**Background**

Small packing and bottling firms still stack cartons by hand. The upper layers mean lifting above the shoulder, and a full robot cell costs too much and takes too much floor. They need a semi-automatic palletiser. An operator lays out one layer of cases, and the machine carries the whole layer over and sets it on the pallet.

**Goals**

- Handle layers up to 1,200 x 800 mm and 200 kg, in cases 150 to 300 mm high.
- Let the operator build the layer at a height between 700 and 900 mm.
- Build stacks up to 1,700 mm above the floor, pallet included, with up to 1,000 kg on the pallet.
- Place a layer and return for the next within 45 s, loading by hand not counted.
- Keep the pattern together, with no case dropping more than 25 mm.
- Hold the load when the power fails.

**Constraints**

- The pallet is the 1,200 x 800 x 144 mm type of EN 13698-1. A fork truck brings and takes it at one end.
- The machine must fit a floor area of 3.6 x 2.1 m, under a 2.8 m ceiling.
- Its mass is at most 700 kg without pallet and goods.
- The supply is three-phase 400 V, at most 3 kW.
- There is no room for fences along the two long sides, yet the machine must stop when someone comes close. The customer guards the pallet end and the infeed, and those guards must be able to stop it too.
- It works indoors in a dry hall with cardboard dust.
- It must meet EN 415-4.
- About 60 machines are built a year. It is a mid-priced product: cost matters, but not ahead of safety and service life.

---

**What a 200 kg layer asks for**

The layer weighs 1,962 N. It starts beside the pallet and ends over it, so its centre travels more than a layer's length. With the support between the two places, the load overhangs it at both ends of the stroke, and the moment reverses every cycle.

I first look at lowering the pallet instead of raising the layer. That lift would carry 1,000 kg of goods to save lifting 200 kg, so I raise the layer.

A clamping gripper needs no support underneath. At a friction of 0.4, though, it must squeeze with 1,962 / (2 x 0.4) = 2.5 kN on each of two sides, and the inner cases hang on friction alone. A support that slides out from under the layer treats every carton alike. A curtain of 20 mm steel rollers would do that, but with 6 mm of clearance the cases drop 26 mm, over the limit, and some 55 rollers need 110 bearings. A 4 mm stainless plate with flat tubes 10 mm deep under it drops them 4 + 10 + 6 = 20 mm and weighs about 58 kg.

**One column or two**

I estimate the carriage at 170 kg. With plate and layer the lift carries about 430 kg, or 4.2 kN. On a single column beside the pallet this hangs about 0.7 m to one side: 2.9 kN m, or 7.3 kN on guides 400 mm apart, on top of the fore-and-aft moment. Two columns with 1,216 mm between them remove most of that.

The fore-and-aft moment remains. With the layer's centre 890 mm out and the plate's 840 mm, it is (200 x 0.89 + 58 x 0.84) x 9.81 = 2.2 kN m. Each trolley has rollers 400 mm apart, so a loaded roller sees 1.1 / 0.4 = 2.8 kN, and a little more on the side with the plate's gearmotor. The rollers are 62 mm bearings on bright flats welded into the column. Their pins are eccentric by 1.5 mm, because a welded column isn't straight enough for fixed ones.

The chains pull at 730 mm from the centre plane and the rails carry at about 560 mm, so each trolley also tips inward with 2.1 kN x 0.17 m, or about 350 N m. Four acetal pads per trolley, at two heights 270 mm apart, grip the edges of the tracks and take 0.65 kN each.

The column is 285 x 180 mm, folded from 4 mm S355 with a 132 mm slot. A 300 x 200 x 8 hollow section, once slotted, would add about 125 kg to the pair, which takes my upper estimate of 630 kg past the 700 kg limit. The folded section sees only about 4 MPa from the layer's moment. The brake can't close the fourth bend, so one lip is a separate angle, welded on.

The machine isn't safe standing free. About the foot's edge, 305 mm from the column's centre, layer and plate tip with about 148 kg m, and the rest, 450 to 530 kg, holds with only 137 to 162. Each foot therefore has eight concrete screws.

**Lifting both sides level**

Two motors would need synchronising. One motor on a cross shaft in the beam drives a 10B-1 chain in each column, and the sides keep level while both chains hold. The 35 mm shaft carries about 100 N m to the far sprocket and twists 0.011 rad over 1.3 m, which puts the far side 0.5 mm low.

A 1.1 kW motor with a 50:1 reducer gives 350 N m. On a sprocket radius of 48.2 mm that is 7.3 kN against 4.2 kN needed, at 143 mm/s. The 10 N m brake holds 10 x 50 / 0.0482 = 10.4 kN before gear losses. Each chain breaks at about 22 kN and carries 2.1 kN.

Each idler sits on a sprung lever whose finger covers a safety sensor. A slack or broken chain uncovers it, and so does a blocked carriage. Overtravel sensors trip 5 mm beyond the range, ahead of rubber buffers.

**The plate and its rails**

The plate is 1,400 mm long and travels 1,750 mm in two folded rails, 110 x 50 x 4 mm. Its folded edges carry four rollers a side. Unribbed it would sag about 34 mm under the layer; the five welded tubes bring that to about 5 mm. With the rails' droop this uses most or all of the 6 mm kept under them. I start there to keep the drop small.

The far rail is worst off with the layer at the loading end, because the plate's gearmotor hangs there too. At the belt window the moment is about 700 N m on 16.8 cm³, or 42 MPa.

Pulling the plate out takes 0.4 x 1,962 = 785 N. A 0.37 kW motor with a 20:1 worm gives 40 N m. On pulleys of 31.8 mm pitch radius that is 1,250 N at 228 mm/s. Two T10 belts on one cross shaft keep the plate square, and their clamps slide by a whole tooth to set it.

**Holding the layer back**

Something must stand behind the layer while the plate leaves, yet let the layer pass first. A fixed stop can't do both. I hinge a bar above the rails. Upright, it leaves 467 mm over the plate, enough for a 300 mm case. It swings 93.4 degrees and lies across the rails with its face 247 mm from the columns' centre line, which fixes where the pallet stops.

Lowered, the bar's centre is level with its pivot, so the 785 N runs along the arms and not into the actuator. The far arm has no pivot; its roller runs onto a seat on the cheek. The actuator only moves the bar's weight, about 17 N m when horizontal. It gives 500 N x 45 mm = 22 N m at both ends of the swing.

The 40 x 20 x 2 tube lies with its thin way along the thrust. It sees about 100 MPa and may bow about 6 mm in the middle, which the outer row of cases will follow.

**Making sixty a year**

No piece earns a mould or a press tool. Frame, carriage, cabinet and floor rails are laser cut, folded and welded. Shafts and pins are turned, and blocks, forks and belt clamps are milled from aluminium. Gearmotors, chains, bearings, actuator and all electrics are bought. The structure is powder coated, with the threads masked.

**People, cables and service**

A laser scanner on each foot watches one long side. The customer's guards plug into a socket under the cabinet. A safety controller removes torque from both inverters, drops both brakes and cuts the actuator. Carriage leads run through a cable chain and a hollow post; most fixed leads run in ducts inside the columns.

For assembly, the trolleys go into the columns from below, then the feet are bolted on and the columns stood up. Beam, lift drive and chains follow, then rails, ties, plate, bar and cabinet. Covered windows in the columns reach rollers and pads, and hatches reach the chain anchors. A 12 mm parking pin in each column holds the carriage for work on the chains. Strips over the slots, sealed bearings and wipers on the plate deal with the dust.

**Check against the brief**

- Layer of 1,200 x 800 mm and 200 kg, cases 150 to 300 mm: met by calculation; plate sag and roller pressure on the 4 mm walls to be tested.
- Loading height: met; the plate's top stops anywhere from 203 to 1,783 mm.
- Stack of 1,700 mm: met; the last layer can be set down at 1,763 mm.
- 1,000 kg on the pallet: to be tested on the 3 mm floor rails.
- 45 s: met at about 33 s plus ramps (two lifts of 6.7 s, two plate strokes of 7.7 s, two bar strokes of 2.1 s).
- Drop of 25 mm: 20 mm onto a stack of nominal height, which leaves 5 mm to raise the plate if it sags too far. Cartons that are low or settle take from the same 5 mm, and nothing in the model measures the stack's top, so the limit isn't shown to hold. It needs a sensor there, or a carton tolerance from the customer that fits. Pattern kept: to be tested, because of the bar's bow.
- Load held without power: met by the brake, as long as it, the shaft and the chains are sound. Catching the carriage when one of them fails: missed. After one chain breaks, the other carries 4.2 kN and the carriage racks. I rely on chain strength, the slack sensors and the parking pins, and this needs the closest look in the safety assessment. Before release each trolley must get a catch that stops its fall by itself if a chain, the shaft or the brake fails, proven by a drop test with a full layer. The trip has to be worked out, because a failed brake leaves the chains taut and only the speed gives the fall away. So has the grip: stopping 430 kg at 1 g takes 2 x 430 x 9.81 = 8.4 kN, which the tracks and the 4 mm columns must bear. The model doesn't have these catches yet.
- Pallet: met; the guides stand 806 mm apart and open at the truck's end. Truck access: to be tested with the customer's truck, because the carriage's rails reach about 170 mm past the pallet, 1,070 mm apart.
- Floor area and ceiling: met, 3.20 x 1.90 m with the cabinet's door shut, and 2.54 m high.
- 700 kg: met as drawn on an estimate of 550 to 630 kg, to be weighed. The catches aren't in it; they and any stiffening for them must stay within the 70 kg left.
- 400 V and 3 kW: met, about 2.1 kW (1.1 + 0.37 kW from the motors, at most 0.24 kW at 24 V, the rest losses).
- Stopping for people, customer's guards: provided for; stopping distances to be tested.
- EN 415-4: missed until the trolleys have their catches; conformity to be tested after that.
- Dry hall with dust: to be tested in use. The cabinet's louvres are open and need filters, which aren't in the model yet; the cabinet's heat has to be worked out with them.
- Service life: not shown. The customer must name the layers a day and the years; the welds under the reversing moment, the tracks and the chains have to be calculated for those.
- Mid price at 60 a year: not costed.

design.py (build123d, millimetres) builds the pieces and their assembly, and ends with product, the parts list, where each made piece names the folder of its shop programs. Its other words: bodies: what moves as one, the first standing still; joins: how the copies of a body hold; joints: a tree, each at 0 in the pose drawn; stops: copies that meet at the end of a range; loops: pins that close a linkage; couples: gears, screws, belts and cables; springs: their two ends; cables: drawn only; order: each copy with the way it comes from, and how far; show: about six seconds of the product at work; stands: false if it is held, hung or bolted down; mounted: what a wall, door or bench holds; carries: the load of its use; yearly: how many are made in a year; spec: the ratings, loads, sizes and flows of such a product; drives: what moves each axis; tools: tool points with their payload. Part 1 of 5:

FILE: design.py
"""Layer palletiser on two columns: a lifting carriage, a stripper plate and a hold-back bar."""
import math

from build123d import *


SIDES = NEAR, FAR = -1, 1  # the cabinet hangs on the near column; a Y size counts outward from the centre plane

# Columns
PORTAL_Y = 608  # half the clear width
COLUMN_W, COLUMN_D, SLOT_W = 285, 180, 132
COLUMN_T = 4
COLUMN_SEAM = 24  # the brake can't close a fourth bend, so the rear lip is welded on
BEAM_Z, BEAM_H = 2335, 200
HALF_W, BACK_Y = COLUMN_W / 2, PORTAL_Y + COLUMN_D
INSIDE_X = HALF_W - COLUMN_T
TRACK_W, TRACK_T, TRACK_Y, TRACK_Z = 30, 10, 685.5, 150  # bright drawn flat
NUT_STRIP_W, NUT_STRIP_T, NUT_STRIP_END = 25, 12, 25
DUCT_X, DUCT_W, DUCT_D, DUCT_T, DUCT_Z = 70, 50, 32, 1.5, (520, 2120)
ENTRY_D, ENTRY_Z = 50, 1790  # cables from the duct to the cabinet
HATCH_X, HATCH_Z, HATCH_LAP, COVER_T = (-56, 40), (1074, 1204), 16, 2  # reaches the chain anchor, on the near side through the cabinet
HATCH_SCREWS = [(x, z) for x in HATCH_X for z in (HATCH_Z[0] - HATCH_LAP / 2, HATCH_Z[1] + HATCH_LAP / 2)]
HEAD_T = 12
HEAD_BOLTS = [(x, y) for x in (-115, 115) for y in (632, 765)]
CHAIN_WINDOW, CABLE_WINDOW = ((-112, 16), (715, 745)), ((47, 93), (750, 774))
STRIP_W, STRIP_D, STRIP_T, STRIP_Z = 108, 20, 1.5, (416, 2322)
STRIP_R, STRIP_SCREW_X, STRIP_SCREW_Z, TONGUE_W = 2, 25, (435, 2308), 90
STRIP_LUG_H = 30
BUFFER_Y, BUFFER_D, BUFFER_H, BUFFER_POST_D, BUFFER_POST_Z = 650, 40, 20, 30, 155
CUBE_W, CUBE_H, CUBE_HOLES = 40, 35, 28  # overtravel sensors
WINDOW_Y, WINDOW_Z, WINDOW_LAP = (706, 768), (1400, 1600), (9, 16)  # in the rear wall: rollers and side pads are set and changed through it
WINDOW_SCREWS = [(y, z) for y in (WINDOW_Y[0] + 8, WINDOW_Y[1] - 8) for z in (WINDOW_Z[0] - WINDOW_LAP[1] / 2, WINDOW_Z[1] + WINDOW_LAP[1] / 2)]
PARK_Y, PARK_PAD, PARK_PAD_T, PARK_PLAY = 650, 44, 15, 2  # a pin in each column holds the carriage for work on its chains or under it
PARK_THREAD, PARK_PIN, PARK_TRAVEL = 20, 12, 15

# Feet
FOOT_T, FOOT_L, FOOT_W, FOOT_H, FOOT_TOP, FOOT_BOTTOM = 8, 610, 204, 415, 300, 566
FOOT_SHIM_T, FOOT_SHIM_W = 2, 40  # the column goes into its foot with this much play, and is packed tight
FOOT_Y, FOOT_FACE = PORTAL_Y + (COLUMN_D + FOOT_SHIM_T) / 2, BACK_Y + FOOT_SHIM_T + FOOT_T
FOOT_WINDOW_W, FOOT_WINDOW_Z = 124, (34, 234)  # reaches the idler, its lever and the sensors
FOOT_WINDOW_SCREWS = [(s * (FOOT_WINDOW_W + HATCH_LAP) / 2, z) for s in SIDES for z in (FOOT_WINDOW_Z[0] + 25, FOOT_WINDOW_Z[1] - 25)]
TONGUE_Z, WEB_NOTCH_Z = 450, 265  # at the bottom of the lift the trolley's webs dip into a notch on each side of the tongue
FOOT_BOLT_Z, OUTER_BOLT_X = (80, 220, 360), 76
INNER_BOLT_X = 105
OUTER_BOLTS = [(s * OUTER_BOLT_X, z) for s in SIDES for z in FOOT_BOLT_Z]
INNER_BOLTS = [(s * INNER_BOLT_X, z) for s in SIDES for z in FOOT_BOLT_Z]
ANCHORS = [(x, y) for x in (-280, -175, 175, 280) for y in (-60, 60)]
BARREL_L, THIN_NUT = 45, 6
PALLET_SENSOR_Z, PALLET_SENSOR_AIM = 130, 45  # from a tab in the near foot's cover it looks over the guide at the pallet's rear corner block
TAB_X, TAB_L, TAB_W, TAB_HOLE, TAB_WINDOW, TAB_GAP = 20, 36, 26, 22, (-50, 6), 7  # length, hole and window count from the tab's bend
SCANNER_W, SCANNER_D, SCANNER_Z, SCANNER_H, SCANNER_BASE_H = 100, 116, 35, 95, 45
GUARD_T, GUARD_H, GUARD_FLOOR, GUARD_EAR = 4, 108, 62, (58, 115)
SCANNER_LEAD, SCANNER_SCREW, PLUG_HOLE, LEAD_HOLE = (0, 60), (30, 40), 20, 13

# Lift chains, ISO 606 10B-1, and their tensioners
CHAIN_PITCH, CHAIN_ROLLER, CHAIN_H, CHAIN_GAP, CHAIN_W = 15.875, 10.16, 14.7, 9.65, 16.8
SPROCKET_TEETH, SPROCKET_T, SPROCKET_HUB_D, SPROCKET_HUB_L = 19, 9, 70, 28
CHAIN_LINKS, CHAIN_Y = 314, 730
SPROCKET_R = CHAIN_PITCH / 2 / math.sin(math.pi / SPROCKET_TEETH)
CHAIN_SPAN = (CHAIN_LINKS - SPROCKET_TEETH) / 2 * CHAIN_PITCH
SHAFT_H = 97  # above the beam's underside
SHAFT_X, SHAFT_Z = -SPROCKET_R, BEAM_Z + SHAFT_H  # the lifting run hangs at x = 0
IDLER_Z, IDLER_W = SHAFT_Z - CHAIN_SPAN, 18
LEVER_X, LEVER_Y, LEVER_T, LEVER_H, LEVER_BORE = 25, 713, 10, 40, 10.03
LEVER_PIN_L, LEVER_SHIM_T = 12, 1  # a shim under the pin's head leaves the lever 1.2 of end play, for plate as rolled
BOSS_D, BOSS_L = 16, 13
LEVER_STOP, LEVER_NOSE, LEVER_SPRING = (115, 39), 20, 67  # from the pivot; the stops lie beyond the idler and bear the drive's full pull
LEVER_FINGER, FINGER_EDGES = (10, 65), (-4, 7.5)  # uncovers its sensor 3.5 degrees up (carriage blocked) or 6.5 down (chain slack or broken)
LEVER_SWING = math.degrees(math.atan2(*LEVER_STOP[::-1]) - math.asin((LEVER_NOSE + BOSS_D) / 2 / math.hypot(*LEVER_STOP)))
SPRING_D, SPRING_WIRE, SPRING_COILS, SPRING_FREE = 25, 3.2, 8, 81
SPRING_L = IDLER_Z - LEVER_H / 2 - FOOT_T
TENSION_T, TENSION_R, TENSION_W, TENSION_H, TENSION_D = 8, 10, 164, 164, 66
TENSION_SCREWS, TENSION_WINDOW = (56, 42), (42, 58)
END_PLAY = 0.2  # a screw's shoulder is this much over its nominal length
TENSION_X, TENSION_Y = -26, LEVER_Y - LEVER_T / 2 - END_PLAY
SLACK_X, SLACK_Z = LEVER_X + LEVER_FINGER[0], IDLER_Z + LEVER_FINGER[1]
LEVER_STOPS = [(LEVER_X - LEVER_STOP[0], IDLER_Z + s * LEVER_STOP[1]) for s in SIDES]

# Beam and lift drive
HOOD_T, ENCODER_END_T, HOOD_PLAY = 2, 4, 0.5
CHANNEL_T, CHANNEL_H, CHANNEL_Y = 3, 130, BACK_Y - ENCODER_END_T
CHANNEL_X = (-HALF_W + HOOD_T + 1, HALF_W - HOOD_T)
HOOD_SCREWS = [(y, 65) for y in (-720, -240, 240, 720)]
VENT_COUNT, VENT_PITCH, VENT_W, VENT_Y, VENT_H = 16, 24, 6, -560, (138, 182)
WALL_T, WALL_Y, WALL_H, WALL_NOTCH = 15, 657.5, 130, (45, 95)  # bearing plates
UNIT_BOLTS, UNIT_L, UNIT_W, UNIT_FLANGE, UNIT_HUB, UNIT_RING, UNIT_RING_L = 130, 161, 90, 15, 34, 46.1, 42.9  # UCFL207
UNIT_SCREW = 37.4
SHAFT_D, SHAFT_Y = 35, 765
SHAFT_GAP = 0.5  # the lift shaft is two halves, to fit the mill; a clamp coupling holds them straight against the chains' bending
COUPLING_D, COUPLING_L, COUPLING_SLIT, COUPLING_SEAT = 65, 95, 1.6, 9
COUPLING_SCREWS = [(u, v) for u in (-25, 25) for v in (-35, -12, 12, 35)]
KEY_35 = (10, 8, 5)  # DIN 6885 width, height and depth in the shaft
TORQUE_ARM, TORQUE_BOSS, TORQUE_BUSH_D, TORQUE_BUSH_L, TORQUE_SEAT = 150, 14, 32, 25, 31.95
GEAR_Y = WALL_Y - TORQUE_BUSH_L / 2 - TORQUE_BOSS  # the gearmotor hangs beside the near bearing, where it hardly bends the shaft
GEAR_L, GEAR_R, GEAR_OFFSET, GEAR_BORE = 120, 80, 100, 50
MOTOR_D, MOTOR_L, MOTOR_BOX = 156, 350, (150, 250)  # IEC frame 80 with its brake
GEAR_KEY_L, HUB_KEY_L = 50, 32
GEAR_KEY_Y, SPROCKET_KEY_Y = GEAR_Y - GEAR_L / 2, CHAIN_Y + (SPROCKET_HUB_L - SPROCKET_T / 2) / 2
LIFT_KEYS = [(COUPLING_L / 4, HUB_KEY_L), (GEAR_KEY_Y, GEAR_KEY_L), (SPROCKET_KEY_Y, HUB_KEY_L)]
ENCODER_D, ENCODER_L, ENCODER_EARS, ENCODER_LEAD = 58, 24, 35, (12, -41)
CAP_D, CAP_L, CAP_T, CAP_EARS = 110, 85, 2.5, 62

# Carriage; heights count from the rails' underside
CARRIAGE_Z = 755
LIFT = (-620, 960)
RAIL_Y, RAIL_W, RAIL_H, RAIL_X = 535, 50, 110, (-1609, 1544)
RAIL_T, RAIL_CAP_T = 4, 6
GROOVE, RAIL_STRIP_T, RAIL_STRIP_END = (60, 72), 3, 1455
CHEEK_Y, CHEEK_T = RAIL_Y + RAIL_W, 6
CHEEK = [(-475, 20), (345, 20), (345, 290), (117, 555), (-117, 555), (-475, 145)]
CHEEK_H = CHEEK[3][1]
CHEEK_BOLTS = [(x, z) for x in (-430, -190, 190, 310) for z in (34, 56)]
NUT_BAR_X, NUT_BAR_Z, NUT_BAR_T = (-655, 335), (17, 66), 10
FLAG_X, FLAG_W, FLAG_T, FLAG_Z, FLAG_SCREWS = (-215, 45), 25, 5, 517, (-90, 20)
WEB_X, WEB_T, WEB_H = 60, 6, 375  # their welds bear the overhung layer, whose moment reverses with each stroke
TROLLEY_Y, TROLLEY_T, TROLLEY_W, TROLLEY_H = 645, 10, 270, 480
TROLLEY_FACE = TROLLEY_Y + TROLLEY_T
PARK_Z = CARRIAGE_Z + CHEEK_H - TROLLEY_H - PARK_PLAY - PARK_PIN / 2  # parked, each chain anchor stands at its hatch
ROLLER = (25, 62, 20.6)  # bore, outside and width
ROLLER_PLAY, PAD_PLAY, GUIDE_PLAY = 0.15, 0.3, 1  # a side
ROLLER_X, ROLLER_Z = INSIDE_X - TRACK_T - ROLLER[1] / 2 - ROLLER_PLAY, (115, 515)
ROLLERS = [(s * ROLLER_X, z) for s in SIDES for z in ROLLER_Z]
PIN_SEAT, PIN_COLLAR_D, PIN_COLLAR_L, PIN_L, PIN_FLATS, PIN_FLATS_L = 24.99, 32, 20, 50, 21, 6  # seat g6
PIN_BORE, PIN_THROW = 12.2, 1.5  # turning a pin on its bolt sets the roller to the track as welded
ROLLER_BOLTS = [(x, z + PIN_THROW) for x, z in ROLLERS]
CIRCLIP_GROOVE, CIRCLIP_T = (23.9, 1.3), 1.2  # DIN 471 25 x 1.2
PAD_X, PAD_Z, PAD_W, PAD_L, PAD_HOLES = 112, (180, 450), (-17, 23), 60, (-17, 17)  # each grips both edges of its track
PAD_SHIM_T, PAD_T, PAD_GROOVE = 2, 55, 8.5  # thinner or thicker shims set the gauge between the columns
PAD_Y = TROLLEY_FACE + PAD_SHIM_T
PAD_JAWS = [TRACK_Y + s * (TRACK_W / 2 + PAD_PLAY) - PAD_Y for s in SIDES]
PADS = [(s * PAD_X, z) for s in SIDES for z in PAD_Z]
ANCHOR_Z = SHAFT_Z - 81.5 * CHAIN_PITCH  # a tooth of the comb stands between two rollers
ANCHOR_X, ANCHOR_T, ANCHOR_H, ANCHOR_HOOK = 34, 15, 120, (14, 16)
COMB_T, COMB_SEATS, COMB_H, COMB_SCREWS, COMB_TRAVEL = 8, 6, 100, (-28, 28), 8  # a screw in the arm's hook levels the carriage by half a pitch each way
ANCHOR_Y, LEVEL_Y, LEVEL_SCREW_L = CHAIN_Y - COMB_T / 2, CHAIN_Y + 1, 35
KEEPER_T, KEEPER_X, KEEPER_Y, KEEPER_LEG = 3, (-12, 25), 739, 24
KEEPER_SCREWS = [(15, z) for z in (-35, 35)]
OVERTRAVEL = 5  # past each end of the lift a vane on the chain keeper trips a sensor, 0.2 s of travel before the buffer
OVERTRAVEL_X, VANE_H, VANE_ROOT = -44, 50, -3  # the sensors look between the chain's two runs, where only the vane passes
VANE_X = OVERTRAVEL_X - CUBE_W / 2
OVERTRAVEL_Z = [ANCHOR_Z + end + s * (VANE_H / 2 + OVERTRAVEL) for s, end in zip(SIDES, LIFT)]
OVERTRAVEL_SCREWS = [(OVERTRAVEL_X + s * CUBE_HOLES / 2, z) for s in SIDES for z in OVERTRAVEL_Z]
TIE_X, TIE_W, TIE_H, TIE_T, TIE_Z = (300, 1320), 60, 30, 3, 14  # a finger's room of 25 under the plate's ribs
TIE_PLATE_L, TIE_PLATE_H, TIE_PLATE_T, TIE_PAD_T, TIE_BOLT = 130, 38, 10, 10, 48
TIE_Y = RAIL_Y - TIE_PAD_T - TIE_PLATE_T
CLIP_Y, CLIP_X, CLIP_D = 545, (-520, -200, 100, 410, 800, 1150), 20
TIE_CLIP_Y, LEAD_CLIP_X, TIE_CLIP_D = (-350, 0, 350), (-1250, -900), 10
CLIP_REACH, CLIP_BAND, CLIP_TAB = 5.5, 2.3, 1.8
FLAT_SENSOR, FLAT_HOLES, SENSOR_PAD_T, SENSOR_PAD_Z = (52, 30, 14), (22, 42), 8, (10, 46)
SERVICE_X, SERVICE_Y, SERVICE_L, SERVICE_W, SERVICE_LAP = 545, 554, 160, 30, (16, 4)  # the belt's ends are clamped through this window
SERVICE_SCREWS = [(s * (SERVICE_L + SERVICE_LAP[0]) / 2, 0) for s in SIDES]
BEAM_STUD, RAIL_STUD = (34, 706), (-545, 565)  # earth

# Stripper plate and its drive
STROKE = 1750  # carries the layer 13 past the lowered bar's face
PLATE_X, PLATE_TOP, PLATE_T = (140, 1540), 68, 4
SENSOR_LEADS = (20, 120)  # the front edge passes an end sensor and a slow-down sensor so far from each end of the stroke
PLATE_SENSOR_X = [PLATE_X[0] - lead for lead in SENSOR_LEADS] + [PLATE_X[0] - STROKE + lead for lead in SENSOR_LEADS]
PLATE_Y, PLATE_R, PLATE_EDGE = 555.5, 5, 9
PLATE_FOLD_X, PLATE_END_Y = (250, 1436), 528  # nose and tail have no folded edges, so they pass between the pulleys
BEVEL_ANGLE, BEVEL_LAND = 20, 0.8
RIB_X, RIB_W, RIB_H, RIB_T, RIB_Y = (270, 555, 840, 1125, 1410), 40, 10, 1.5, 505  # shallow, so that the cases drop only 20
WHEEL, WHEEL_X = (12, 35, 10), (320, 670, 1020, 1370)
WHEEL_Z = RAIL_T + WHEEL[1] / 2
AXLE_SPIGOT, AXLE_SHORT, AXLE_COLLAR_D, AXLE_COLLAR_L = 10, 0.3, 17, 2
WIPER_L, WIPER_Z, WIPER_HOLES = 30, (4.5, 57), (20, 44)
WIPER_T = PLATE_Y - PLATE_T - RAIL_Y - RAIL_STRIP_T - GUIDE_PLAY
WIPER_X = (PLATE_FOLD_X[0] + WIPER_L / 2, PLATE_FOLD_X[1] - WIPER_L / 2)
BELT_PITCH, BELT_W, BELT_BACK, BELT_TOOTH, BELT_Y = 10, 16, 2, 2.5, 565  # T10
PULLEY_TEETH, PULLEY_D, PULLEY_FLANGE, PULLEY_W, PULLEY_Z = 20, 61.8, 68, 21, 42
DRIVE_X, RETURN_X = 1500, -1540
CLAMP_X, CLAMP_L, CLAMP_Y, CLAMP_SCREW_Y, CLAMP_SCREWS = SERVICE_X, 140, (539, 574), 544, (-54, -18, 18, 54)
CLAMP_STEP, CLAMP_GROOVES, CLAMP_GROOVE, CLAMP_GROOVE_DEPTH, BELT_KEEPER_T = 555.5, 14, 5.5, BELT_TOOTH + 0.2, 2  # seven teeth hold each end
BELT_KEEPER_Y = [SERVICE_Y + s * (SERVICE_W - 1) / 2 for s in SIDES]  # it goes in through the window
CLAMP_H = PULLEY_Z + PULLEY_D / 2 + BELT_BACK - PLATE_TOP
DRIVE_D, DRIVE_Y, KEY_20 = 20, {NEAR: 579, FAR: 700}, (6, 6, 3.5)
DRIVE_TUBE_D, DRIVE_TUBE_T, DRIVE_TUBE_Y = 25, 4, 500  # the belts pull outside its bearings and bow it
DRIVE_SEAT, DRIVE_SPIGOT_L, DRIVE_PRESS = 17.5, 40, 0.04  # the stubs are pressed into bored seats, so they run true once welded
SLEEVE_D, SLEEVE_T, SLEEVE_SEAT, SLEEVE_PLAY = 30, 1, 3, 0.2  # a fixed guard round the drive shaft
BLOCK_L, BLOCK_H, BLOCK_Y, BLOCK_T, BLOCK_BORE, BLOCK_RELIEF, BLOCK_SCREWS = 88, 101.5, 535.5, 18, 27, (36, 1), 20
BEARING, BEARING_SEAT = (20, 27, 42, 12), 41.98  # 6004: bore, inner ring, outside and width; seat N7
BEARING_Y = BLOCK_Y + BLOCK_T - BEARING[3]
CAP_SCREW_Y, CAP_SCREW_Z, CAP_LUG = 544.5, (14, 96), (16, 12, 17)
FORK_X, FORK_Y, FORK_H, FORK_BACK, FORK_GAP, DRAW_SCREWS = (-56, 28), (538.5, 580.5), 38, 18, 22.6, (-12, 12)  # 13 of draw
FORK_BORE = 11.98  # reamed for a 12 m6 pin
MILLED_R = 5.5  # inside corners, for a 10 mm cutter
BUMPER_D, BUMPER_L = 12, 12
WORM_Y, WORM_W, WORM_CENTRES, WORM_BORE, WORM_COLLAR = 613, 72, 40, 32, 14
WORM_ARM, WORM_EYE = (-100, 40), (24, 16)  # the gearmotor floats on its shaft, and a pin in a rubber bush holds its torque arm
PULLEY_KEY_L, WORM_KEY_Y = 20, WORM_Y + WORM_W / 2
DRIVE_KEYS = [(BELT_Y, PULLEY_KEY_L), (WORM_KEY_Y, HUB_KEY_L)]

# Hold-back bar and its actuator. The bar swings down onto the rails over the pallet's rear edge. Its near arm is a lever, pivoted just above the rail;
# the roller of its far arm runs onto a seat on the cheek at each end of the swing, so the layer's thrust goes into both cheeks and not into the actuator.
BAR_W, BAR_H, BAR_T, BAR_CORNER = 40, 20, 2, 4
ARM_END, ARM_L, ARM_T, ARM_Y = (205, 300), 255, 10, 565
BAR_X, BAR_TOP = ARM_END[0], ARM_END[1] + ARM_L
PIVOT, BAR_LEVER_T, BAR_LEVER_Y = (180, 130), 20, 546
BAR_Y = (BAR_LEVER_T / 2 - BAR_LEVER_Y, ARM_Y - ARM_T / 2)
BAR_FOOT, BAR_NOSE = [Vector(BAR_X + s * (BAR_W / 2 - BAR_CORNER), BAR_TOP - BAR_CORNER) - Vector(PIVOT) for s in SIDES]  # the centres of its upper corners
BAR_SWING = round(180 + math.degrees(math.asin((PIVOT[1] - RAIL_H - BAR_CORNER) / BAR_FOOT.length) - math.atan2(BAR_FOOT.Y, BAR_FOOT.X)), 2)
BAR_FACE_X = PIVOT[0] + BAR_NOSE.rotate(Axis.Z, BAR_SWING).X - BAR_CORNER  # lowered, it stands 42 to 82 above the plate
HUB_D, HUB_L, PIVOT_PAD_T, PIVOT_PIN = 36, 33.5, 20, (12, 40)  # the pin's thread and shoulder
BUSH, BUSH_OVERSIZE = (16, 22, 16, 28, 3), 0.05  # ISO 2795: bore, outside (r7), length, flange and its thickness
PIVOT_Y = CHEEK_Y - PIVOT_PAD_T
HUB_Y = PIVOT_Y - BUSH[4] - END_PLAY - HUB_L / 2
SEAT_L, SEAT_H, SEAT_T, SEAT_RAMP, SEAT_PLAY = 44, 12, 12, (15, 7), 0.2  # the ramps lift the bar's far end onto its seats
SEAT_R = math.dist(PIVOT, ARM_END) - WHEEL[1] / 2 - SEAT_PLAY
SEAT_ANGLE = math.degrees(math.atan2(ARM_END[0] - PIVOT[0], ARM_END[1] - PIVOT[1]))
CRANK_R, CRANK_ANGLE, CRANK_END = 66, 43, 13
CRANK_PIN = (CRANK_R * math.cos(math.radians(CRANK_ANGLE)), CRANK_R * math.sin(math.radians(CRANK_ANGLE)))
ACTUATOR_PIN, ACTUATOR_EYE, ACTUATOR_OFFSET = (432, 175), 20, 38
ACTUATOR_FACE = BAR_LEVER_Y - BAR_LEVER_T / 2
ACTUATOR_STROKE, ACTUATOR_SPARE = 100, 2  # the swing takes 96; the end switches slide along the tube and are set to it
LUG_R, LUG_T, LUG_GUSSET = 12, 10, 30  # the gusset keeps under the actuator's gearbox
ACTUATOR_REACH = (PIVOT[0] + CRANK_PIN[0] - ACTUATOR_PIN[0], PIVOT[1] + CRANK_PIN[1] - ACTUATOR_PIN[1])
ACTUATOR_L = math.hypot(*ACTUATOR_REACH)
ACTUATOR_WAY = (ACTUATOR_REACH[0] / ACTUATOR_L, 0, ACTUATOR_REACH[1] / ACTUATOR_L)

# Cable chain, its box and its post
LINK_PITCH, LINK_W, LINK_H, LINK_Y, LINK_Z = 80, 75, 42, 855, 1050
LINK_TURNS = [0] * 5 + [30] * 6 + [0] * 4
LINK_BAR, LINK_PLATE, LINK_PIN, LINK_TAIL, LINK_SCREWS = 4, 3.6, 12, 55, (40, 15)
LINK_COMB = (12, 6, 5)  # length, width and number of the teeth to which the cables are tied at each end
TUBE_T, TUBE_R, TUBE_CAP_T, TUBE_CAP_L = 3, 6, 3, 10
BOX_W, BOX_D, BOX_Z = 120, 60, (1065, 1252)
BOX_ENTRY_Z, BOX_SCREW = 1195, (40, 1235)
POST_X, POST_W, POST_D, POST_ARM_Z, POST_TOP = -590, 90, 50, 30, 365
POST_HEAD_X, POST_HEAD_W, SOCKET_H = (-624, -431), 100, 55
POST_FLANGE, POST_BOLTS = (110, (2, 68), 6), [(POST_X + x, z) for x in (-42, 42) for z in (28, 53)]
POST_WINDOW, POST_EXIT = (32, 66, 6), (610, 690)
LINK_HEADINGS = [-90 - sum(LINK_TURNS[:k + 1]) for k in range(len(LINK_TURNS))]
LINK_PINS = [(-HALF_W - TUBE_T - LINK_H / 2 + LINK_PITCH * sum(math.cos(math.radians(h)) for h in LINK_HEADINGS[:k]),
              LINK_Z + LINK_PITCH * sum(math.sin(math.radians(h)) for h in LINK_HEADINGS[:k])) for k in range(len(LINK_TURNS) + 1)]
SOCKET_X = LINK_PINS[-1][0] + LINK_H / 2 + TUBE_T - POST_D / 2

# Rods, clamps and crank
ROD_D, ROD_Y, ROD_Z, ROD_GAP = 20, 690, (420, 2410), 8.5
ROD_X = -HALF_W - ROD_GAP - ROD_D / 2
ROD_SCREW_Z = [510 + 300 * k for k in range(7)]
ROD_SINK = 15
PHOTOCELL_Z, PHOTOCELL = 1290, (40, 36, 20)
SLIDER_X, SLIDER_Y, SLIDER_H, SLIDER_MOUTH, SLIDER_ARM_X, SLIDER_ARM_Y = 17.5, 18, 40, 11, (-1.5, 6.5), -84
SENSOR_FACE = -96  # from the rod
LIMIT_Z, LIMIT_H, LIMIT_X, LIMIT_Y = 2231, 30, -25.5, 60
SPINDLE_THREAD, SPINDLE_COLLAR, SPINDLE_L = 29, 18, 38.5
SPINDLE_RELIEF, SPINDLE_SPIGOT = 3, 8.8
HAND_CRANK_R, HAND_CRANK_W, HAND_CRANK_T, HANDLE_D, HANDLE_L = 60, 16, 8, 18, 45

# Control cabinet; heights count from its underside
CABINET_Z, CABINET_H, CABINET_D, DOOR_D = 910, 1250, 132, 16
CABINET_T, CABINET_LIP = 1.5, 15
DOOR_Y = BACK_Y + CABINET_D + DOOR_D
CABINET_SCREWS = [(x, z) for x in (-105, 105) for z in (50, 1200)]
STANDOFF_L, STANDOFF_THREAD, BACKPLATE_T, BACKPLATE_W, BACKPLATE_Z = 12, 12, 2, 240, (30, 1220)
BACKPLATE_Y = BACK_Y + CABINET_T + STANDOFF_L + BACKPLATE_T
LOUVRE_Z, LOUVRE_COUNT, LOUVRE_PITCH, LOUVRE_Y = (30, 1110), 8, 12, (30, 100)
MAINS_GLAND, LEAD_GLAND, GUARD_SOCKET, EARTH_STUD, DOOR_STUD = (60, 50), (-100, 40), (115, 90), (0, 70), (90, 60)
HINGE_Z, HINGE_D, HINGE_L, HINGE_LEAF, HINGE_REACH = (200, 1050), 12, 60, 3.5, 19
HINGE_X, HINGE_Y = HALF_W + HINGE_D / 2 + 0.5, BACK_Y + CABINET_D - HINGE_D / 2 - 1
HINGE_PIN, HINGE_EYE, HINGE_PLAY = 8, 22, 0.5  # a screw on each pin keeps the locked door from being lifted off
LOCK_X, LOCK_Z, LOCK_D, LOCK_HEAD = -114, (25, 578, 1210), 20, 28
PANEL_Z, PANEL, SCREEN = 755, (256, 178, 8), (184, 110)
PANEL_BACK, PANEL_SCREWS = (230, 150, 30), [(x, z) for x in (-121, 121) for z in (-81, 81)]
STOP_Z, STOP_DISC, STOP_HEAD = 419, 88, 40
STOP_D, STOP_DISC_T = 22, 1.5  # 22.3 hole of IEC 60947-5-1
ISOLATOR_Z, ISOLATOR_PLATE, ISOLATOR_KNOB = 198, (85, 10), 70
ISOLATOR_BACK, ISOLATOR_SCREWS = (60, 66), [(-36, -36), (36, 36)]
HOLDERS, HOLDER_REACH, LOW_HOLDERS, LOW_HOLDER_REACH = [(95, 230), (105, 388)], 40, [(80, 173), (105, 650), (105, 140)], 24  # carry the door's cables
CLAMPS = [(72, 139), (78, 293), (85, 496), (85, 691), (48, 135)]  # hold the same cables on the backplate
DIN_W, DIN_H, DIN_L, DIN_SCREW = 35, 7.5, 200, 92  # EN 60715 top-hat rail
DIN_Z = TERMINAL_ROW, BREAKER_ROW, SUPPLY_ROW, PLC_ROW, INVERTER_ROW = 100, 355, 560, 750, 1025
MODULES = {  # x, row, width, height and depth on the rails
    "Mains terminals": (60, TERMINAL_ROW, 48, 55, 48), "Line contactor": (0, TERMINAL_ROW, 45, 70, 75), "Circuit breaker": (60, BREAKER_ROW, 54, 85, 70),
    "Lift brake contactor": (-5, BREAKER_ROW, 45, 70, 75), "Plate brake contactor": (-55, BREAKER_ROW, 45, 70, 75),
    "Safety controller": (70, SUPPLY_ROW, 45, 100, 110), "Power supply": (10, SUPPLY_ROW, 63, 125, 113),
    "Actuator relay": (-33, SUPPLY_ROW, 17.5, 90, 70), "Actuator driver": (-55, SUPPLY_ROW, 22.5, 90, 90), "PLC": (15, PLC_ROW, 150, 90, 70),
    "Lift inverter": (48, INVERTER_ROW, 72, 145, 120), "Plate inverter": (-45, INVERTER_ROW, 72, 145, 120)}
RESISTOR_Z, RESISTOR, RESISTOR_SCREW = 1165, (150, 40, 45), 84
BACKPLATE_SCREWS = [(s * DIN_SCREW, z) for s in SIDES for z in DIN_Z] + [(s * RESISTOR_SCREW, RESISTOR_Z) for s in SIDES]

# Floor rails, pallet and cases
FLOOR_X, FLOOR_H, FLOOR_T = (-1647, -135), 58, 3
SIDE_RAIL_Y, SIDE_RAIL_LIP = (286, 488, 536), 17
MIDDLE_RAIL_Y = (48, 100)
GUIDE_Y, GUIDE_H, GUIDE_KNEE, GUIDE_FLARE = 403, 50, -1400, 10
FLOOR_RIB_X, FLOOR_RIB_FOOT, FLOOR_ANCHOR_Y = (-600, -200, 200, 600), 55, 350
MIDDLE_ANCHORS = [(x, y) for x in (-1350, -850, -350) for y in (-76, 76)]
PALLET_STOP_X, PALLET_STOP_H, PALLET_STOP_T, PALLET_STOP_L = math.floor(BAR_FACE_X), 130, 12, (-80, 40)  # under the bar's face
PALLET = (1200, 800, 144)  # EN 13698-1
PALLET_X = PALLET_STOP_X - PALLET[0] / 2
CASE, LAYER_X = (600, 200, 204), 890
LAYER_DROP = PLATE_T + RIB_H + 6  # from the plate's top to the stack while it strips

# Plugs, IEC 61076-2 and M23, all keyed
PLUGS = {8: (10, 6, 24, 12, 18), 12: (15, 8, 32, 18, 25), 23: (26, 10, 60, 34, 45)}  # thread: outside, grip, straight length, angled length and outlet
SOCKET_NECK = 2
SOCKETS = {  # thread, place and direction on each device, and the way that an angled plug leaves
    "Slack sensor": (12, (0, 0, BARREL_L - 10), (0, 0, 1), None), "Pallet sensor": (12, (0, 0, BARREL_L - 10), (0, 0, 1), None),
    "Overtravel sensor": (12, (CUBE_W / 2, 0, 17), (1, 0, 0), None), "Scanner": (12, (0, 0, SCANNER_LEAD[1] - SCANNER_Z), (0, 1, 0), None),
    "Encoder": (12, (20, -6, ENCODER_L), (0, 0, 1), (ENCODER_LEAD[0] - 20, 6 - ENCODER_LEAD[1], 0)),
    "Actuator": (12, (14, ACTUATOR_OFFSET, 14), (0, 0, -1), (1, 0, 0)), "Photocell": (8, (42, -PHOTOCELL[1] / 2, 14), (0, -1, 0), None),
    **{name: (8, (FLAT_SENSOR[0], 0, FLAT_SENSOR[2] / 2), (1, 0, 0), (0, 1, 0)) for name in ("Plate sensor", "Limit sensor")},
    "Lift gearmotor": (23, (-20, sum(MOTOR_BOX) / 2, 80), (-1, 0, 0), (0, -1, 0)), "Plate gearmotor": (23, (TIE_X[1] - DRIVE_X, 1, -108), (0, -1, 0), None)}

PITCH = {4: 0.7, 5: 0.8, 6: 1, 8: 1.25, 10: 1.5, 12: 1.75, 14: 2, 16: 2}  # ISO 261 coarse threads
CLEAR = {4: 4.5, 5: 5.5, 6: 6.6, 8: 9, 10: 11, 12: 13.5, 14: 15.5, 16: 17.5}  # ISO 273 medium holes
WELD_NUT, NUT_HOLE = {5: (9, 4), 6: (10, 5), 8: (14, 6.5)}, {5: 7, 6: 8, 8: 10.5}  # DIN 929: flats and height, and the hole for its pilot
LEAD_IN, SPIGOT_PLAY, RACE_OVERSIZE = 0.5, 0.02, 0.012  # a pressed race sits on an m5 seat
ADD, CUT = Mode.ADD, Mode.SUBTRACT
FROM_BASE = (Align.CENTER, Align.CENTER, Align.MIN)


# ---------------------------------------------------------------- features

def both(size):
    return -size, size


def holes(points, d):
    with Locations(*points):
        Circle(d / 2, mode=CUT)


def field(u, v, r=0, mode=ADD):
    """A rectangle between the limits u and v, with round corners."""
    w, h = abs(u[1] - u[0]), abs(v[1] - v[0])
    with Locations((sum(u) / 2, sum(v) / 2)):
        RectangleRounded(w, h, r, mode=mode) if r else Rectangle(w, h, mode=mode)


def block(x, y, z, mode=ADD):
    with Locations((min(x), min(y), min(z))):
        Box(abs(x[1] - x[0]), abs(y[1] - y[0]), abs(z[1] - z[0]), align=(Align.MIN,) * 3, mode=mode)


def across(axis, level):
    """The plane square to an axis at a level; its sketch axes are the other two, in the order x, y, z."""
    return {"X": Plane.YZ.offset(level), "Y": Plane.XZ.offset(-level), "Z": Plane.XY.offset(level)}[axis]


def push(sketch, axis, span, mode=ADD):
    """Extrudes a sketch along an axis, between the limits of span."""
    way = {"X": (1, 0, 0), "Y": (0, 1, 0), "Z": (0, 0, 1)}[axis]
    extrude(across(axis, min(span)) * sketch, amount=abs(span[1] - span[0]), dir=way, mode=mode)


def drill(axis, points, d, span, mode=CUT):
    with BuildSketch() as circles:
        with Locations(*points):
            Circle(d / 2)
    push(circles.sketch, axis, span, mode)


def boss(axis, points, d, span):
    drill(axis, points, d, span, ADD)


def opening(axis, u, v, r, span, mode=CUT):
    with BuildSketch() as window:
        field(u, v, r)
    push(window.sketch, axis, span, mode)


def blind_thread(axis, points, d, mouth, depth):
    """Tapped holes with their pilots, three pitches deeper; depth has the sign of the way in."""
    drill(axis, points, d, (mouth, mouth + depth))
    drill(axis, points, round(d - PITCH[d] + 0.01, 1), (mouth, mouth + depth + math.copysign(3 * PITCH[d], depth)))


def countersink(axis, points, d, mouth, way):
    """90 degree cones of diameter d at the level mouth, pointing up (1) or down (-1) the axis."""
    plane = across(axis, mouth)
    inward = plane.z_dir * way * (-1 if axis == "Y" else 1)
    with Locations(*[Plane(plane.from_local_coords(point), z_dir=inward) for point in points]):
        Cone(d / 2, 0, d / 2, align=FROM_BASE, mode=CUT)


def turned(outline, mode=ADD):
    """Revolves an outline of (radius, z) about z."""
    with BuildSketch(Plane.XZ) as half:
        Polygon(*outline, align=None)
    revolve(half.sketch, axis=Axis.Z, mode=mode)


def folded(points, t, r=None):
    """The section of a folded sheet: one face runs through the points, the metal lies to their left."""
    r, line = r or t, [Vector(point) for point in points]
    ways = [(b - a).normalized() for a, b in zip(line, line[1:])]
    lefts = [Vector(-way.Y, way.X) for way in ways]
    other = [point + (a + b) * t / (1 + a.dot(b)) for point, a, b in zip(line, lefts[:1] + lefts, lefts + lefts[-1:])]
    with BuildSketch() as section:
        Polygon(*line, *other[::-1], align=None)
        for k in range(1, len(line) - 1):
            outside, inside = (line[k], other[k]) if ways[k - 1].cross(ways[k]).Z > 0 else (other[k], line[k])
            fillet(section.vertices().sort_by_distance(inside)[0], r)
            fillet(section.vertices().sort_by_distance(outside)[0], r + t)
    return section.sketch


def hollow_section(w, h, wall):
    with BuildSketch() as section:
        RectangleRounded(w, h, 2 * wall)
        RectangleRounded(w - 2 * wall, h - 2 * wall, wall, mode=CUT)
    return section.sketch


def hexagon(flats, span, mode=ADD):
    with BuildSketch() as section:
        RegularPolygon(flats / 2, 6, major_radius=False)
    push(section.sketch, "Z", span, mode)


def socket_end(name):
    """The mouth of a device's socket, with x along the way that an angled plug leaves."""
    d, point, way, outlet = SOCKETS[name]
    return Location(Plane(Vector(point) + Vector(way) * (PLUGS[d][1] + SOCKET_NECK), x_dir=outlet, z_dir=way))


def socket(name):
    d = SOCKETS[name][0]
    with Locations(socket_end(name)):
        Cylinder(d / 2, PLUGS[d][1] + SOCKET_NECK, align=(Align.CENTER, Align.CENTER, Align.MAX))


def lapped(limits, lap):
    return limits[0] - lap, limits[1] + lap


def mirror_to(side):
    """Pieces are drawn for the far side."""
    if side == NEAR:
        mirror(about=Plane.XZ, mode=Mode.REPLACE)


# ---------------------------------------------------------------- columns and feet

def column(side):
    back, lips, rear = (COLUMN_D - COLUMN_T, COLUMN_D), (0, COLUMN_T), (INSIDE_X, HALF_W)
    with BuildPart() as part:
        push(folded([(HALF_W, COLUMN_SEAM), (HALF_W, COLUMN_D), (-HALF_W, COLUMN_D), (-HALF_W, 0), (-SLOT_W / 2, 0)], COLUMN_T), "Z", (FOOT_T, BEAM_Z))
        drill("Y", OUTER_BOLTS, CLEAR[12], back)
        drill("Y", INNER_BOLTS, CLEAR[12], lips)
        drill("X", [(ROD_Y - PORTAL_Y, z) for z in ROD_SCREW_Z], 5, (-HALF_W, -INSIDE_X))
        opening("Y", HATCH_X, HATCH_Z, 4, back)
        drill("Y", HATCH_SCREWS, 4, back)
        drill("Y", [SCANNER_LEAD], PLUG_HOLE, back)
        opening("X", [y - PORTAL_Y for y in WINDOW_Y], WINDOW_Z, 10, rear)
        drill("X", [(y - PORTAL_Y, z) for y, z in WINDOW_SCREWS], 4, rear)
        drill("X", [(PARK_Y - PORTAL_Y, PARK_Z)], PARK_THREAD + 2, rear)
        if side == NEAR:
            drill("Y", [(x, CABINET_Z + z) for x, z in CABINET_SCREWS], NUT_HOLE[8], back)
            drill("Y", [(DUCT_X, ENTRY_Z)], ENTRY_D, back)
        else:
            drill("Y", OVERTRAVEL_SCREWS, CLEAR[5], back)
            drill("Y", [(DUCT_X, ENTRY_Z)], 12, back)
        mirror_to(side)
    return part.part


def make_near_column():
    return column(NEAR)


def make_far_column():
    return column(FAR)


def column_lip(side):
    with BuildPart() as part:
        push(folded([(SLOT_W / 2, 0), (HALF_W, 0), (HALF_W, COLUMN_SEAM)], COLUMN_T), "Z", (FOOT_T, BEAM_Z))
        drill("Y", INNER_BOLTS, CLEAR[12], (0, COLUMN_T))
        mirror_to(side)
    return part.part


def make_near_column_lip():
    return column_lip(NEAR)


def make_far_column_lip():
    return column_lip(FAR)


def make_track():
    with BuildPart() as part:
        Box(TRACK_T, TRACK_W, BEAM_Z - HEAD_T - TRACK_Z, align=FROM_BASE)
    return part.part


def make_nut_strip():
    span = FOOT_BOLT_Z[-1] - FOOT_BOLT_Z[0]
    with BuildPart() as part:
        Box(NUT_STRIP_W, NUT_STRIP_T, span + 2 * NUT_STRIP_END)
        drill("Y", [(0, z - FOOT_BOLT_Z[1]) for z in FOOT_BOLT_Z], 12, both(NUT_STRIP_T))
    return part.part


def make_cable_duct():
    with BuildPart() as part:
        push(folded([(-DUCT_W / 2, 0), (-DUCT_W / 2, -DUCT_D), (DUCT_W / 2, -DUCT_D), (DUCT_W / 2, 0)], DUCT_T), "Z", (0, DUCT_Z[1] - DUCT_Z[0]))
    return part.part


def make_head_plate():
    with BuildPart() as part:
        with BuildSketch():
            field(both(INSIDE_X), (COLUMN_T, COLUMN_D - COLUMN_T), COLUMN_T + 1)
            field(both(TONGUE_W / 2), (-FOOT_T, COLUMN_T))
            for x, y in CHAIN_WINDOW, CABLE_WINDOW:
                field(x, [v - PORTAL_Y for v in y], 5, CUT)
            holes([(x, y - PORTAL_Y) for x, y in HEAD_BOLTS], 12)
            holes([(0, BUFFER_Y - PORTAL_Y)], 8)
        extrude(amount=HEAD_T / 2, both=True)
    return part.part


def make_strip_lug():
    with BuildPart() as part:
        with BuildSketch(Plane.XZ):
            field(both(TONGUE_W / 2), (-STRIP_LUG_H, 0))
            holes([(x, STRIP_SCREW_Z[1] - BEAM_Z + HEAD_T) for x in both(STRIP_SCREW_X)], 5)
        extrude(amount=FOOT_T / 2, both=True)
    return part.part


def make_slot_strip():
    with BuildPart() as part:
        push(folded([(-STRIP_W / 2, STRIP_D), (-STRIP_W / 2, 0), (STRIP_W / 2, 0), (STRIP_W / 2, STRIP_D)], STRIP_T, STRIP_R), "Z", (0, STRIP_Z[1] - STRIP_Z[0]))
        drill("Y", [(x, z - STRIP_Z[0]) for x in both(STRIP_SCREW_X) for z in STRIP_SCREW_Z], CLEAR[5], (0, STRIP_T))
    return part.part


def make_hatch_cover():
    middle = (sum(HATCH_X) / 2, sum(HATCH_Z) / 2)
    with BuildPart() as part:
        with BuildSketch(Plane.XZ):
            RectangleRounded(HATCH_X[1] - HATCH_X[0] + 2 * HATCH_LAP, HATCH_Z[1] - HATCH_Z[0] + 2 * HATCH_LAP, 8)
            holes([(x - middle[0], z - middle[1]) for x, z in HATCH_SCREWS], CLEAR[4])
        extrude(amount=COVER_T / 2, both=True)
    return part.part


def make_window_cover():
    middle = (sum(WINDOW_Y) / 2, sum(WINDOW_Z) / 2)
    with BuildPart() as part:
        with BuildSketch(Plane.YZ):
            RectangleRounded(WINDOW_Y[1] - WINDOW_Y[0] + 2 * WINDOW_LAP[0], WINDOW_Z[1] - WINDOW_Z[0] + 2 * WINDOW_LAP[1], 6)
            holes([(y - middle[0], z - middle[1]) for y, z in WINDOW_SCREWS], CLEAR[4])
        extrude(amount=COVER_T)
    return part.part


def make_parking_pad():
    with BuildPart() as part:
        with BuildSketch():
            RectangleRounded(PARK_PAD, PARK_PAD, 8)
            holes([(0, 0)], PARK_THREAD)
        extrude(amount=PARK_PAD_T)
    return part.part


def make_foot_base():
    with BuildPart() as part:
        with BuildSketch():
            RectangleRounded(FOOT_L, FOOT_W, 3)
            holes(ANCHORS, 14.5)
            holes([(TENSION_X + x, TENSION_Y + TENSION_SCREWS[1] - FOOT_Y) for x in both(TENSION_SCREWS[0])], 10)
        extrude(amount=FOOT_T / 2, both=True)
    return part.part


def make_foot_shim():
    with BuildPart() as part:
        with BuildSketch(Plane.XZ):
            field(both(FOOT_SHIM_W / 2), (FOOT_BOLT_Z[0] - NUT_STRIP_END, FOOT_H), 3)
            holes([(0, z) for z in FOOT_BOLT_Z], CLEAR[14])
        extrude(amount=FOOT_SHIM_T / 2, both=True)
    return part.part


def foot_cover(sensor):
    with BuildPart() as part:
        with BuildSketch(Plane.XZ):
            field(both(FOOT_WINDOW_W / 2 + HATCH_LAP), lapped(FOOT_WINDOW_Z, HATCH_LAP), 8)
            holes(FOOT_WINDOW_SCREWS, CLEAR[4])
        extrude(amount=COVER_T / 2, both=True)
        if sensor:
            bend, tab = Vector(TAB_X, COVER_T / 2), Vector(-1, 0).rotate(Axis.Z, PALLET_SENSOR_AIM)
            height = [PALLET_SENSOR_Z + z for z in both(TAB_W / 2)]
            opening("Y", [TAB_X + x for x in TAB_WINDOW], lapped(height, TAB_GAP), 2, both(COVER_T))
            push(folded([bend + (TAB_WINDOW[1] + TAB_GAP, 0), bend, bend + tab * TAB_L], COVER_T), "Z", height)
            with Locations(Plane(bend + tab * TAB_HOLE + (0, 0, PALLET_SENSOR_Z), z_dir=tab.rotate(Axis.Z, 90))):
                Cylinder(12.3 / 2, COVER_T, align=FROM_BASE, mode=CUT)
    return part.part


def make_near_foot_cover():
    return foot_cover(True)


def make_far_foot_cover():
    return foot_cover(False)


def foot_outline():
    with BuildSketch() as outline:
        Polygon((-FOOT_BOTTOM / 2, FOOT_T), (FOOT_BOTTOM / 2, FOOT_T), (FOOT_TOP / 2, FOOT_H), (-FOOT_TOP / 2, FOOT_H), align=None)
        fillet(outline.vertices().group_by(Axis.Y)[-1], 10)
    return outline.sketch


def make_outer_foot_plate():
    with BuildPart() as part:
        with BuildSketch(Plane.XZ):
            add(foot_outline())
            holes(OUTER_BOLTS, CLEAR[12])
            holes([(x, GUARD_EAR[1]) for x in both(GUARD_EAR[0])], 6)
            holes([SCANNER_LEAD], PLUG_HOLE)
        extrude(amount=FOOT_T / 2, both=True)
    return part.part


def make_inner_foot_plate():
    with BuildPart() as part:
        with BuildSketch(Plane.XZ):
            add(foot_outline())
            for s in SIDES:
                field((s * TONGUE_W / 2, s * SLOT_W / 2), (WEB_NOTCH_Z, TONGUE_Z), 8, CUT)
            field(both(TONGUE_W / 2), (FOOT_H - 10, TONGUE_Z), 4)  # carries the slot strip
            holes(INNER_BOLTS, CLEAR[12])
            holes([(x, STRIP_SCREW_Z[0]) for x in both(STRIP_SCREW_X)], 5)
            field(both(FOOT_WINDOW_W / 2), FOOT_WINDOW_Z, 10, CUT)
            holes(FOOT_WINDOW_SCREWS, 4)
        extrude(amount=FOOT_T / 2, both=True)
    return part.part


def make_buffer_post():
    length = BUFFER_POST_Z - FOOT_T
    with BuildPart() as part:
        Cylinder(BUFFER_POST_D / 2, length, align=FROM_BASE)
        blind_thread("Z", [(0, 0)], 8, length, -14)
    return part.part


def make_boss():
    """Welded on: a seat for each tension spring, and an anchor for the plate's gearmotor."""
    with BuildPart() as part:
        Cylinder(BOSS_D / 2, BOSS_L, align=FROM_BASE)
        chamfer(part.edges().group_by(Axis.Z)[-1], 1)
        drill("Z", [(0, 0)], 6, (0, BOSS_L))
    return part.part


def tension_bracket(side):
    pivot, idler, upright = IDLER_Z - FOOT_T, SHAFT_X - TENSION_X, (-TENSION_T, 0)
    with BuildPart() as part:
        push(folded([(-TENSION_T, TENSION_H), (-TENSION_T, 0), (TENSION_D - TENSION_T, 0)], TENSION_T, TENSION_R), "X", both(TENSION_W / 2))
        drill("Y", [(LEVER_X - TENSION_X, pivot)], 8, upright)
        drill("Y", [(SLACK_X - TENSION_X, SLACK_Z - FOOT_T)], 12, upright)
        drill("Y", [(x - TENSION_X, z - FOOT_T) for x, z in LEVER_STOPS], BOSS_D + 0.2, upright)
        opening("Y", lapped((idler, idler), TENSION_WINDOW[0] / 2), lapped((pivot, pivot), TENSION_WINDOW[1] / 2), 14, upright)  # for the idler's nut
        drill("Z", [(x, TENSION_SCREWS[1]) for x in both(TENSION_SCREWS[0])], CLEAR[10], (0, TENSION_T))
        mirror_to(side)
    return part.part


def make_near_tension_bracket():
    return tension_bracket(NEAR)


def make_far_tension_bracket():
    return tension_bracket(FAR)


def make_lever_stop():
    with BuildPart() as part:
        Cylinder(BOSS_D / 2, TENSION_T + LEVER_T, align=FROM_BASE)
    return part.part

def make_tension_lever():
    idler = SHAFT_X - LEVER_X
    with BuildPart() as part:
        with BuildSketch(Plane.XZ):
            field((idler - 20, LEVER_SPRING + 15), both(LEVER_H / 2), 8)
            field((-LEVER_STOP[0] - 12, idler), both(LEVER_NOSE / 2), 4)  # lies between the stops
            field([LEVER_FINGER[0] + x for x in FINGER_EDGES], (0, LEVER_FINGER[1] + 12), 3)  # covers the sensor while the chain is sound
            field((LEVER_SPRING - 7, LEVER_SPRING + 7), (-LEVER_H / 2 - 14, 0), 3)  # stands in the spring
            holes([(idler, 0)], 16)
            holes([(0, 0)], LEVER_BORE)
        extrude(amount=LEVER_T / 2, both=True)
    return part.part


def make_tension_spring():
    with BuildPart() as part:
        Cylinder(SPRING_D / 2, SPRING_L, align=FROM_BASE)
        drill("Z", [(0, 0)], SPRING_D - 2 * SPRING_WIRE, (0, SPRING_L))
    return part.part


def make_scanner_guard():
    reach, base = SCANNER_D + GUARD_T, SCANNER_Z - GUARD_T
    with BuildPart() as part:
        push(folded([(-GUARD_FLOOR, 0), (0, 0), (0, GUARD_H), (-reach, GUARD_H)], GUARD_T), "X", both(SCANNER_W / 2))
        push(scanner_outline(reach, 0), "Z", (0, GUARD_H), Mode.INTERSECT)
        opening("Y", both(GUARD_EAR[0] + 9), (GUARD_EAR[1] - base - 12, GUARD_EAR[1] - base + 12), 4, (-GUARD_T, 0), ADD)
        drill("Y", [(x, GUARD_EAR[1] - base) for x in both(GUARD_EAR[0])], CLEAR[6], (-GUARD_T, 0))
        drill("Y", [(SCANNER_LEAD[0], SCANNER_LEAD[1] - base)], PLUG_HOLE, (-GUARD_T, 0))
        drill("Z", [(x, -GUARD_T - SCANNER_SCREW[1]) for x in both(SCANNER_SCREW[0])], CLEAR[5], (0, GUARD_T))
    return part.part


def scanner_outline(reach, back):
    with BuildSketch() as outline:
        field(both(SCANNER_W / 2), (-reach, back))
        fillet(outline.vertices().group_by(Axis.Y)[0], 0.4 * SCANNER_W)
    return outline.sketch


# ---------------------------------------------------------------- beam

def make_beam_channel():
    floor = (0, CHANNEL_T)
    with BuildPart() as part:
        push(folded([(CHANNEL_X[0], CHANNEL_H), (CHANNEL_X[0], 0), (CHANNEL_X[1], 0), (CHANNEL_X[1], CHANNEL_H)], CHANNEL_T), "Y", both(CHANNEL_Y))
        for s in SIDES:
            drill("Z", [(x, s * y) for x, y in HEAD_BOLTS], CLEAR[12], floor)
            for x, y in CHAIN_WINDOW, CABLE_WINDOW:
                opening("Z", x, [s * v for v in y], 5, floor)
        drill("X", HOOD_SCREWS, NUT_HOLE[5], (CHANNEL_X[1] - CHANNEL_T, CHANNEL_X[1]))
    return part.part


def make_bearing_plate():
    """The near one also takes the gearmotor's torque, through a rubber bush."""
    with BuildPart() as part:
        with BuildSketch(Plane.XZ) as outline:
            field((CHANNEL_X[0] + CHANNEL_T, CHANNEL_X[1] - CHANNEL_T), (CHANNEL_T, WALL_H))
            chamfer(outline.vertices(), 8)
            field((SHAFT_X - 26, SHAFT_X + 26), (SHAFT_H - 26, 2 * WALL_H), 25, CUT)  # the shaft is lowered into it
            field(WALL_NOTCH, (-20, 40), 8, CUT)  # cable way
            holes([(SHAFT_X + x, SHAFT_H) for x in both(UNIT_BOLTS / 2)], 14)
            holes([(SHAFT_X + TORQUE_ARM, SHAFT_H)], TORQUE_SEAT)
        extrude(amount=WALL_T / 2, both=True)
    return part.part


def make_hood():
    wall = (HALF_W - HOOD_T, HALF_W)
    with BuildPart() as part:
        push(folded([(HALF_W, 0), (HALF_W, BEAM_H), (-HALF_W, BEAM_H), (-HALF_W, 0)], HOOD_T), "Y", both(BACK_Y))
        drill("X", HOOD_SCREWS, CLEAR[5], wall)
        with BuildSketch() as vents:  # beside the motor
            with Locations(*[(VENT_Y + k * VENT_PITCH, sum(VENT_H) / 2) for k in range(VENT_COUNT)]):
                SlotOverall(VENT_H[1] - VENT_H[0], VENT_W, rotation=90)
        push(vents.sketch, "X", wall, CUT)
    return part.part


def hood_end_outline(play=0):
    with BuildSketch() as outline:
        field(both(HALF_W - HOOD_T - play), (0, BEAM_H - HOOD_T - play))
        fillet(outline.vertices().group_by(Axis.Y)[-1], HOOD_T)
    return outline.sketch


def make_hood_end():
    with BuildPart() as part:
        push(hood_end_outline(), "Y", both(HOOD_T / 2))
    return part.part


def cap_ears():
    return [(CAP_EARS * math.cos(math.radians(a)), CAP_EARS * math.sin(math.radians(a))) for a in (90, 210, 330)]


def make_encoder_end():
    """It is welded to the beam's channel, so the hood lifts off and leaves the encoder in place."""
    with BuildPart() as part:
        with BuildSketch(Plane.XZ):
            add(hood_end_outline(HOOD_PLAY))
            with Locations((SHAFT_X, SHAFT_H)):
                holes([(0, 0)], 24)
                holes([ENCODER_LEAD], LEAD_HOLE)
                holes([(x, 0) for x in both(ENCODER_EARS)] + cap_ears(), 4)
        extrude(amount=ENCODER_END_T / 2, both=True)
    return part.part


def make_encoder_cap():
    with BuildPart() as part:
        boss("Y", [(0, 0)], CAP_D, (0, CAP_L))
        fillet(part.edges().sort_by(Axis.Y)[-1], 6)
        offset(amount=-CAP_T, openings=part.faces().sort_by(Axis.Y)[0])
        boss("Y", cap_ears(), 18, (0, 4))
        drill("Y", cap_ears(), CLEAR[4] + 0.3, (0, 4))
    return part.part


def keyways(keys, size, d):
    """Closed keyways on the +x side of a shaft along y."""
    with BuildSketch() as slots:
        for y, length in keys:
            with Locations((y, 0)):
                SlotOverall(length, size[0])
    push(slots.sketch, "X", (d / 2 - size[2], d), CUT)


def make_lift_shaft():
    """Both halves are alike: the near one takes the gearmotor, the far one the encoder."""
    with BuildPart() as part:
        boss("Y", [(0, 0)], SHAFT_D, (SHAFT_GAP, SHAFT_Y))
        chamfer(part.edges().filter_by(GeomType.CIRCLE), 1)
        keyways(LIFT_KEYS, KEY_35, SHAFT_D)
        blind_thread("Y", [(0, 0)], 10, SHAFT_Y, -19)
    return part.part


# ---------------------------------------------------------------- trolleys

def make_cheek():
    with BuildPart() as part:
        with BuildSketch(Plane.XZ) as outline:
            Polygon(*CHEEK, align=None)
            fillet(outline.vertices(), 5)
            holes(CHEEK_BOLTS, CLEAR[8])
            holes([(x, FLAG_Z) for x in FLAG_SCREWS], 4)
        extrude(amount=CHEEK_T / 2, both=True)
    return part.part


def make_trolley_web():
    with BuildPart() as part:
        with BuildSketch(Plane.YZ):
            Rectangle(TROLLEY_Y - CHEEK_Y - CHEEK_T, WEB_H)
        extrude(amount=WEB_T / 2, both=True)
    return part.part


def pad_screws():
    return [(x, z + v) for x, z in PADS for v in PAD_HOLES]


def make_trolley_plate():
    bottom = CHEEK_H - TROLLEY_H
    with BuildPart() as part:
        with BuildSketch(Plane.XZ):
            field(both(TROLLEY_W / 2), (bottom, CHEEK_H), 6)
            field(both(70), (bottom + 25, CHEEK_H - WEB_H - 20), 25, CUT)
            field(both(WEB_X - 22), (CHEEK_H - 110, CHEEK_H - 25), 15, CUT)
            holes(ROLLER_BOLTS, 12)
            holes(pad_screws(), 8)
        extrude(amount=TROLLEY_T / 2, both=True)
    return part.part


def make_anchor_arm():
    """The comb is screwed to its end, and pulls up against the screw in its hook."""
    reach, top, (hook, rise) = ANCHOR_Y - TROLLEY_FACE, ANCHOR_H / 2, ANCHOR_HOOK
    with BuildPart() as part:
        with BuildSketch(Plane.YZ):
            Polygon((-reach, -top), (0, -top), (0, top), (hook, top), (hook, top + rise), (-2 * hook, top + rise), (-reach, top), align=None)
        extrude(amount=ANCHOR_T / 2, both=True)
        blind_thread("Y", [(0, z) for z in COMB_SCREWS], 8, 0, -18)
        drill("Z", [(0, LEVEL_Y - ANCHOR_Y)], 8, (top, top + rise))
    return part.part


def make_chain_comb():
    """Its teeth stand between the chain's rollers and carry the carriage."""
    with BuildPart() as part:
        with BuildSketch(Plane.XZ):
            field((-4, ANCHOR_X + 14), both(COMB_H / 2))
            with Locations((-5, 0)):
                with GridLocations(0, CHAIN_PITCH, 1, COMB_SEATS):
                    SlotCenterToCenter(10, CHAIN_ROLLER + 0.2, mode=CUT)
            with Locations(*[(ANCHOR_X, z) for z in COMB_SCREWS]):
                SlotCenterToCenter(2 * COMB_TRAVEL, CLEAR[8], rotation=90, mode=CUT)
            holes(KEEPER_SCREWS, NUT_HOLE[6])
        extrude(amount=COMB_T / 2, both=True)
    return part.part


def make_chain_keeper():
    with BuildPart() as part:
        push(folded([(KEEPER_X[1], KEEPER_T), (KEEPER_X[0], KEEPER_T), (KEEPER_X[0], KEEPER_T - KEEPER_LEG)], KEEPER_T), "Z", both(COMB_H / 2))
        opening("Y", (VANE_X, VANE_ROOT), both(VANE_H / 2 + KEEPER_T), 1, both(KEEPER_LEG))  # relief between the vane and the two legs
        opening("Y", (VANE_X, KEEPER_X[1]), both(VANE_H / 2), 3, (0, KEEPER_T), ADD)
        drill("Y", KEEPER_SCREWS, CLEAR[6], (0, KEEPER_T))
    return part.part
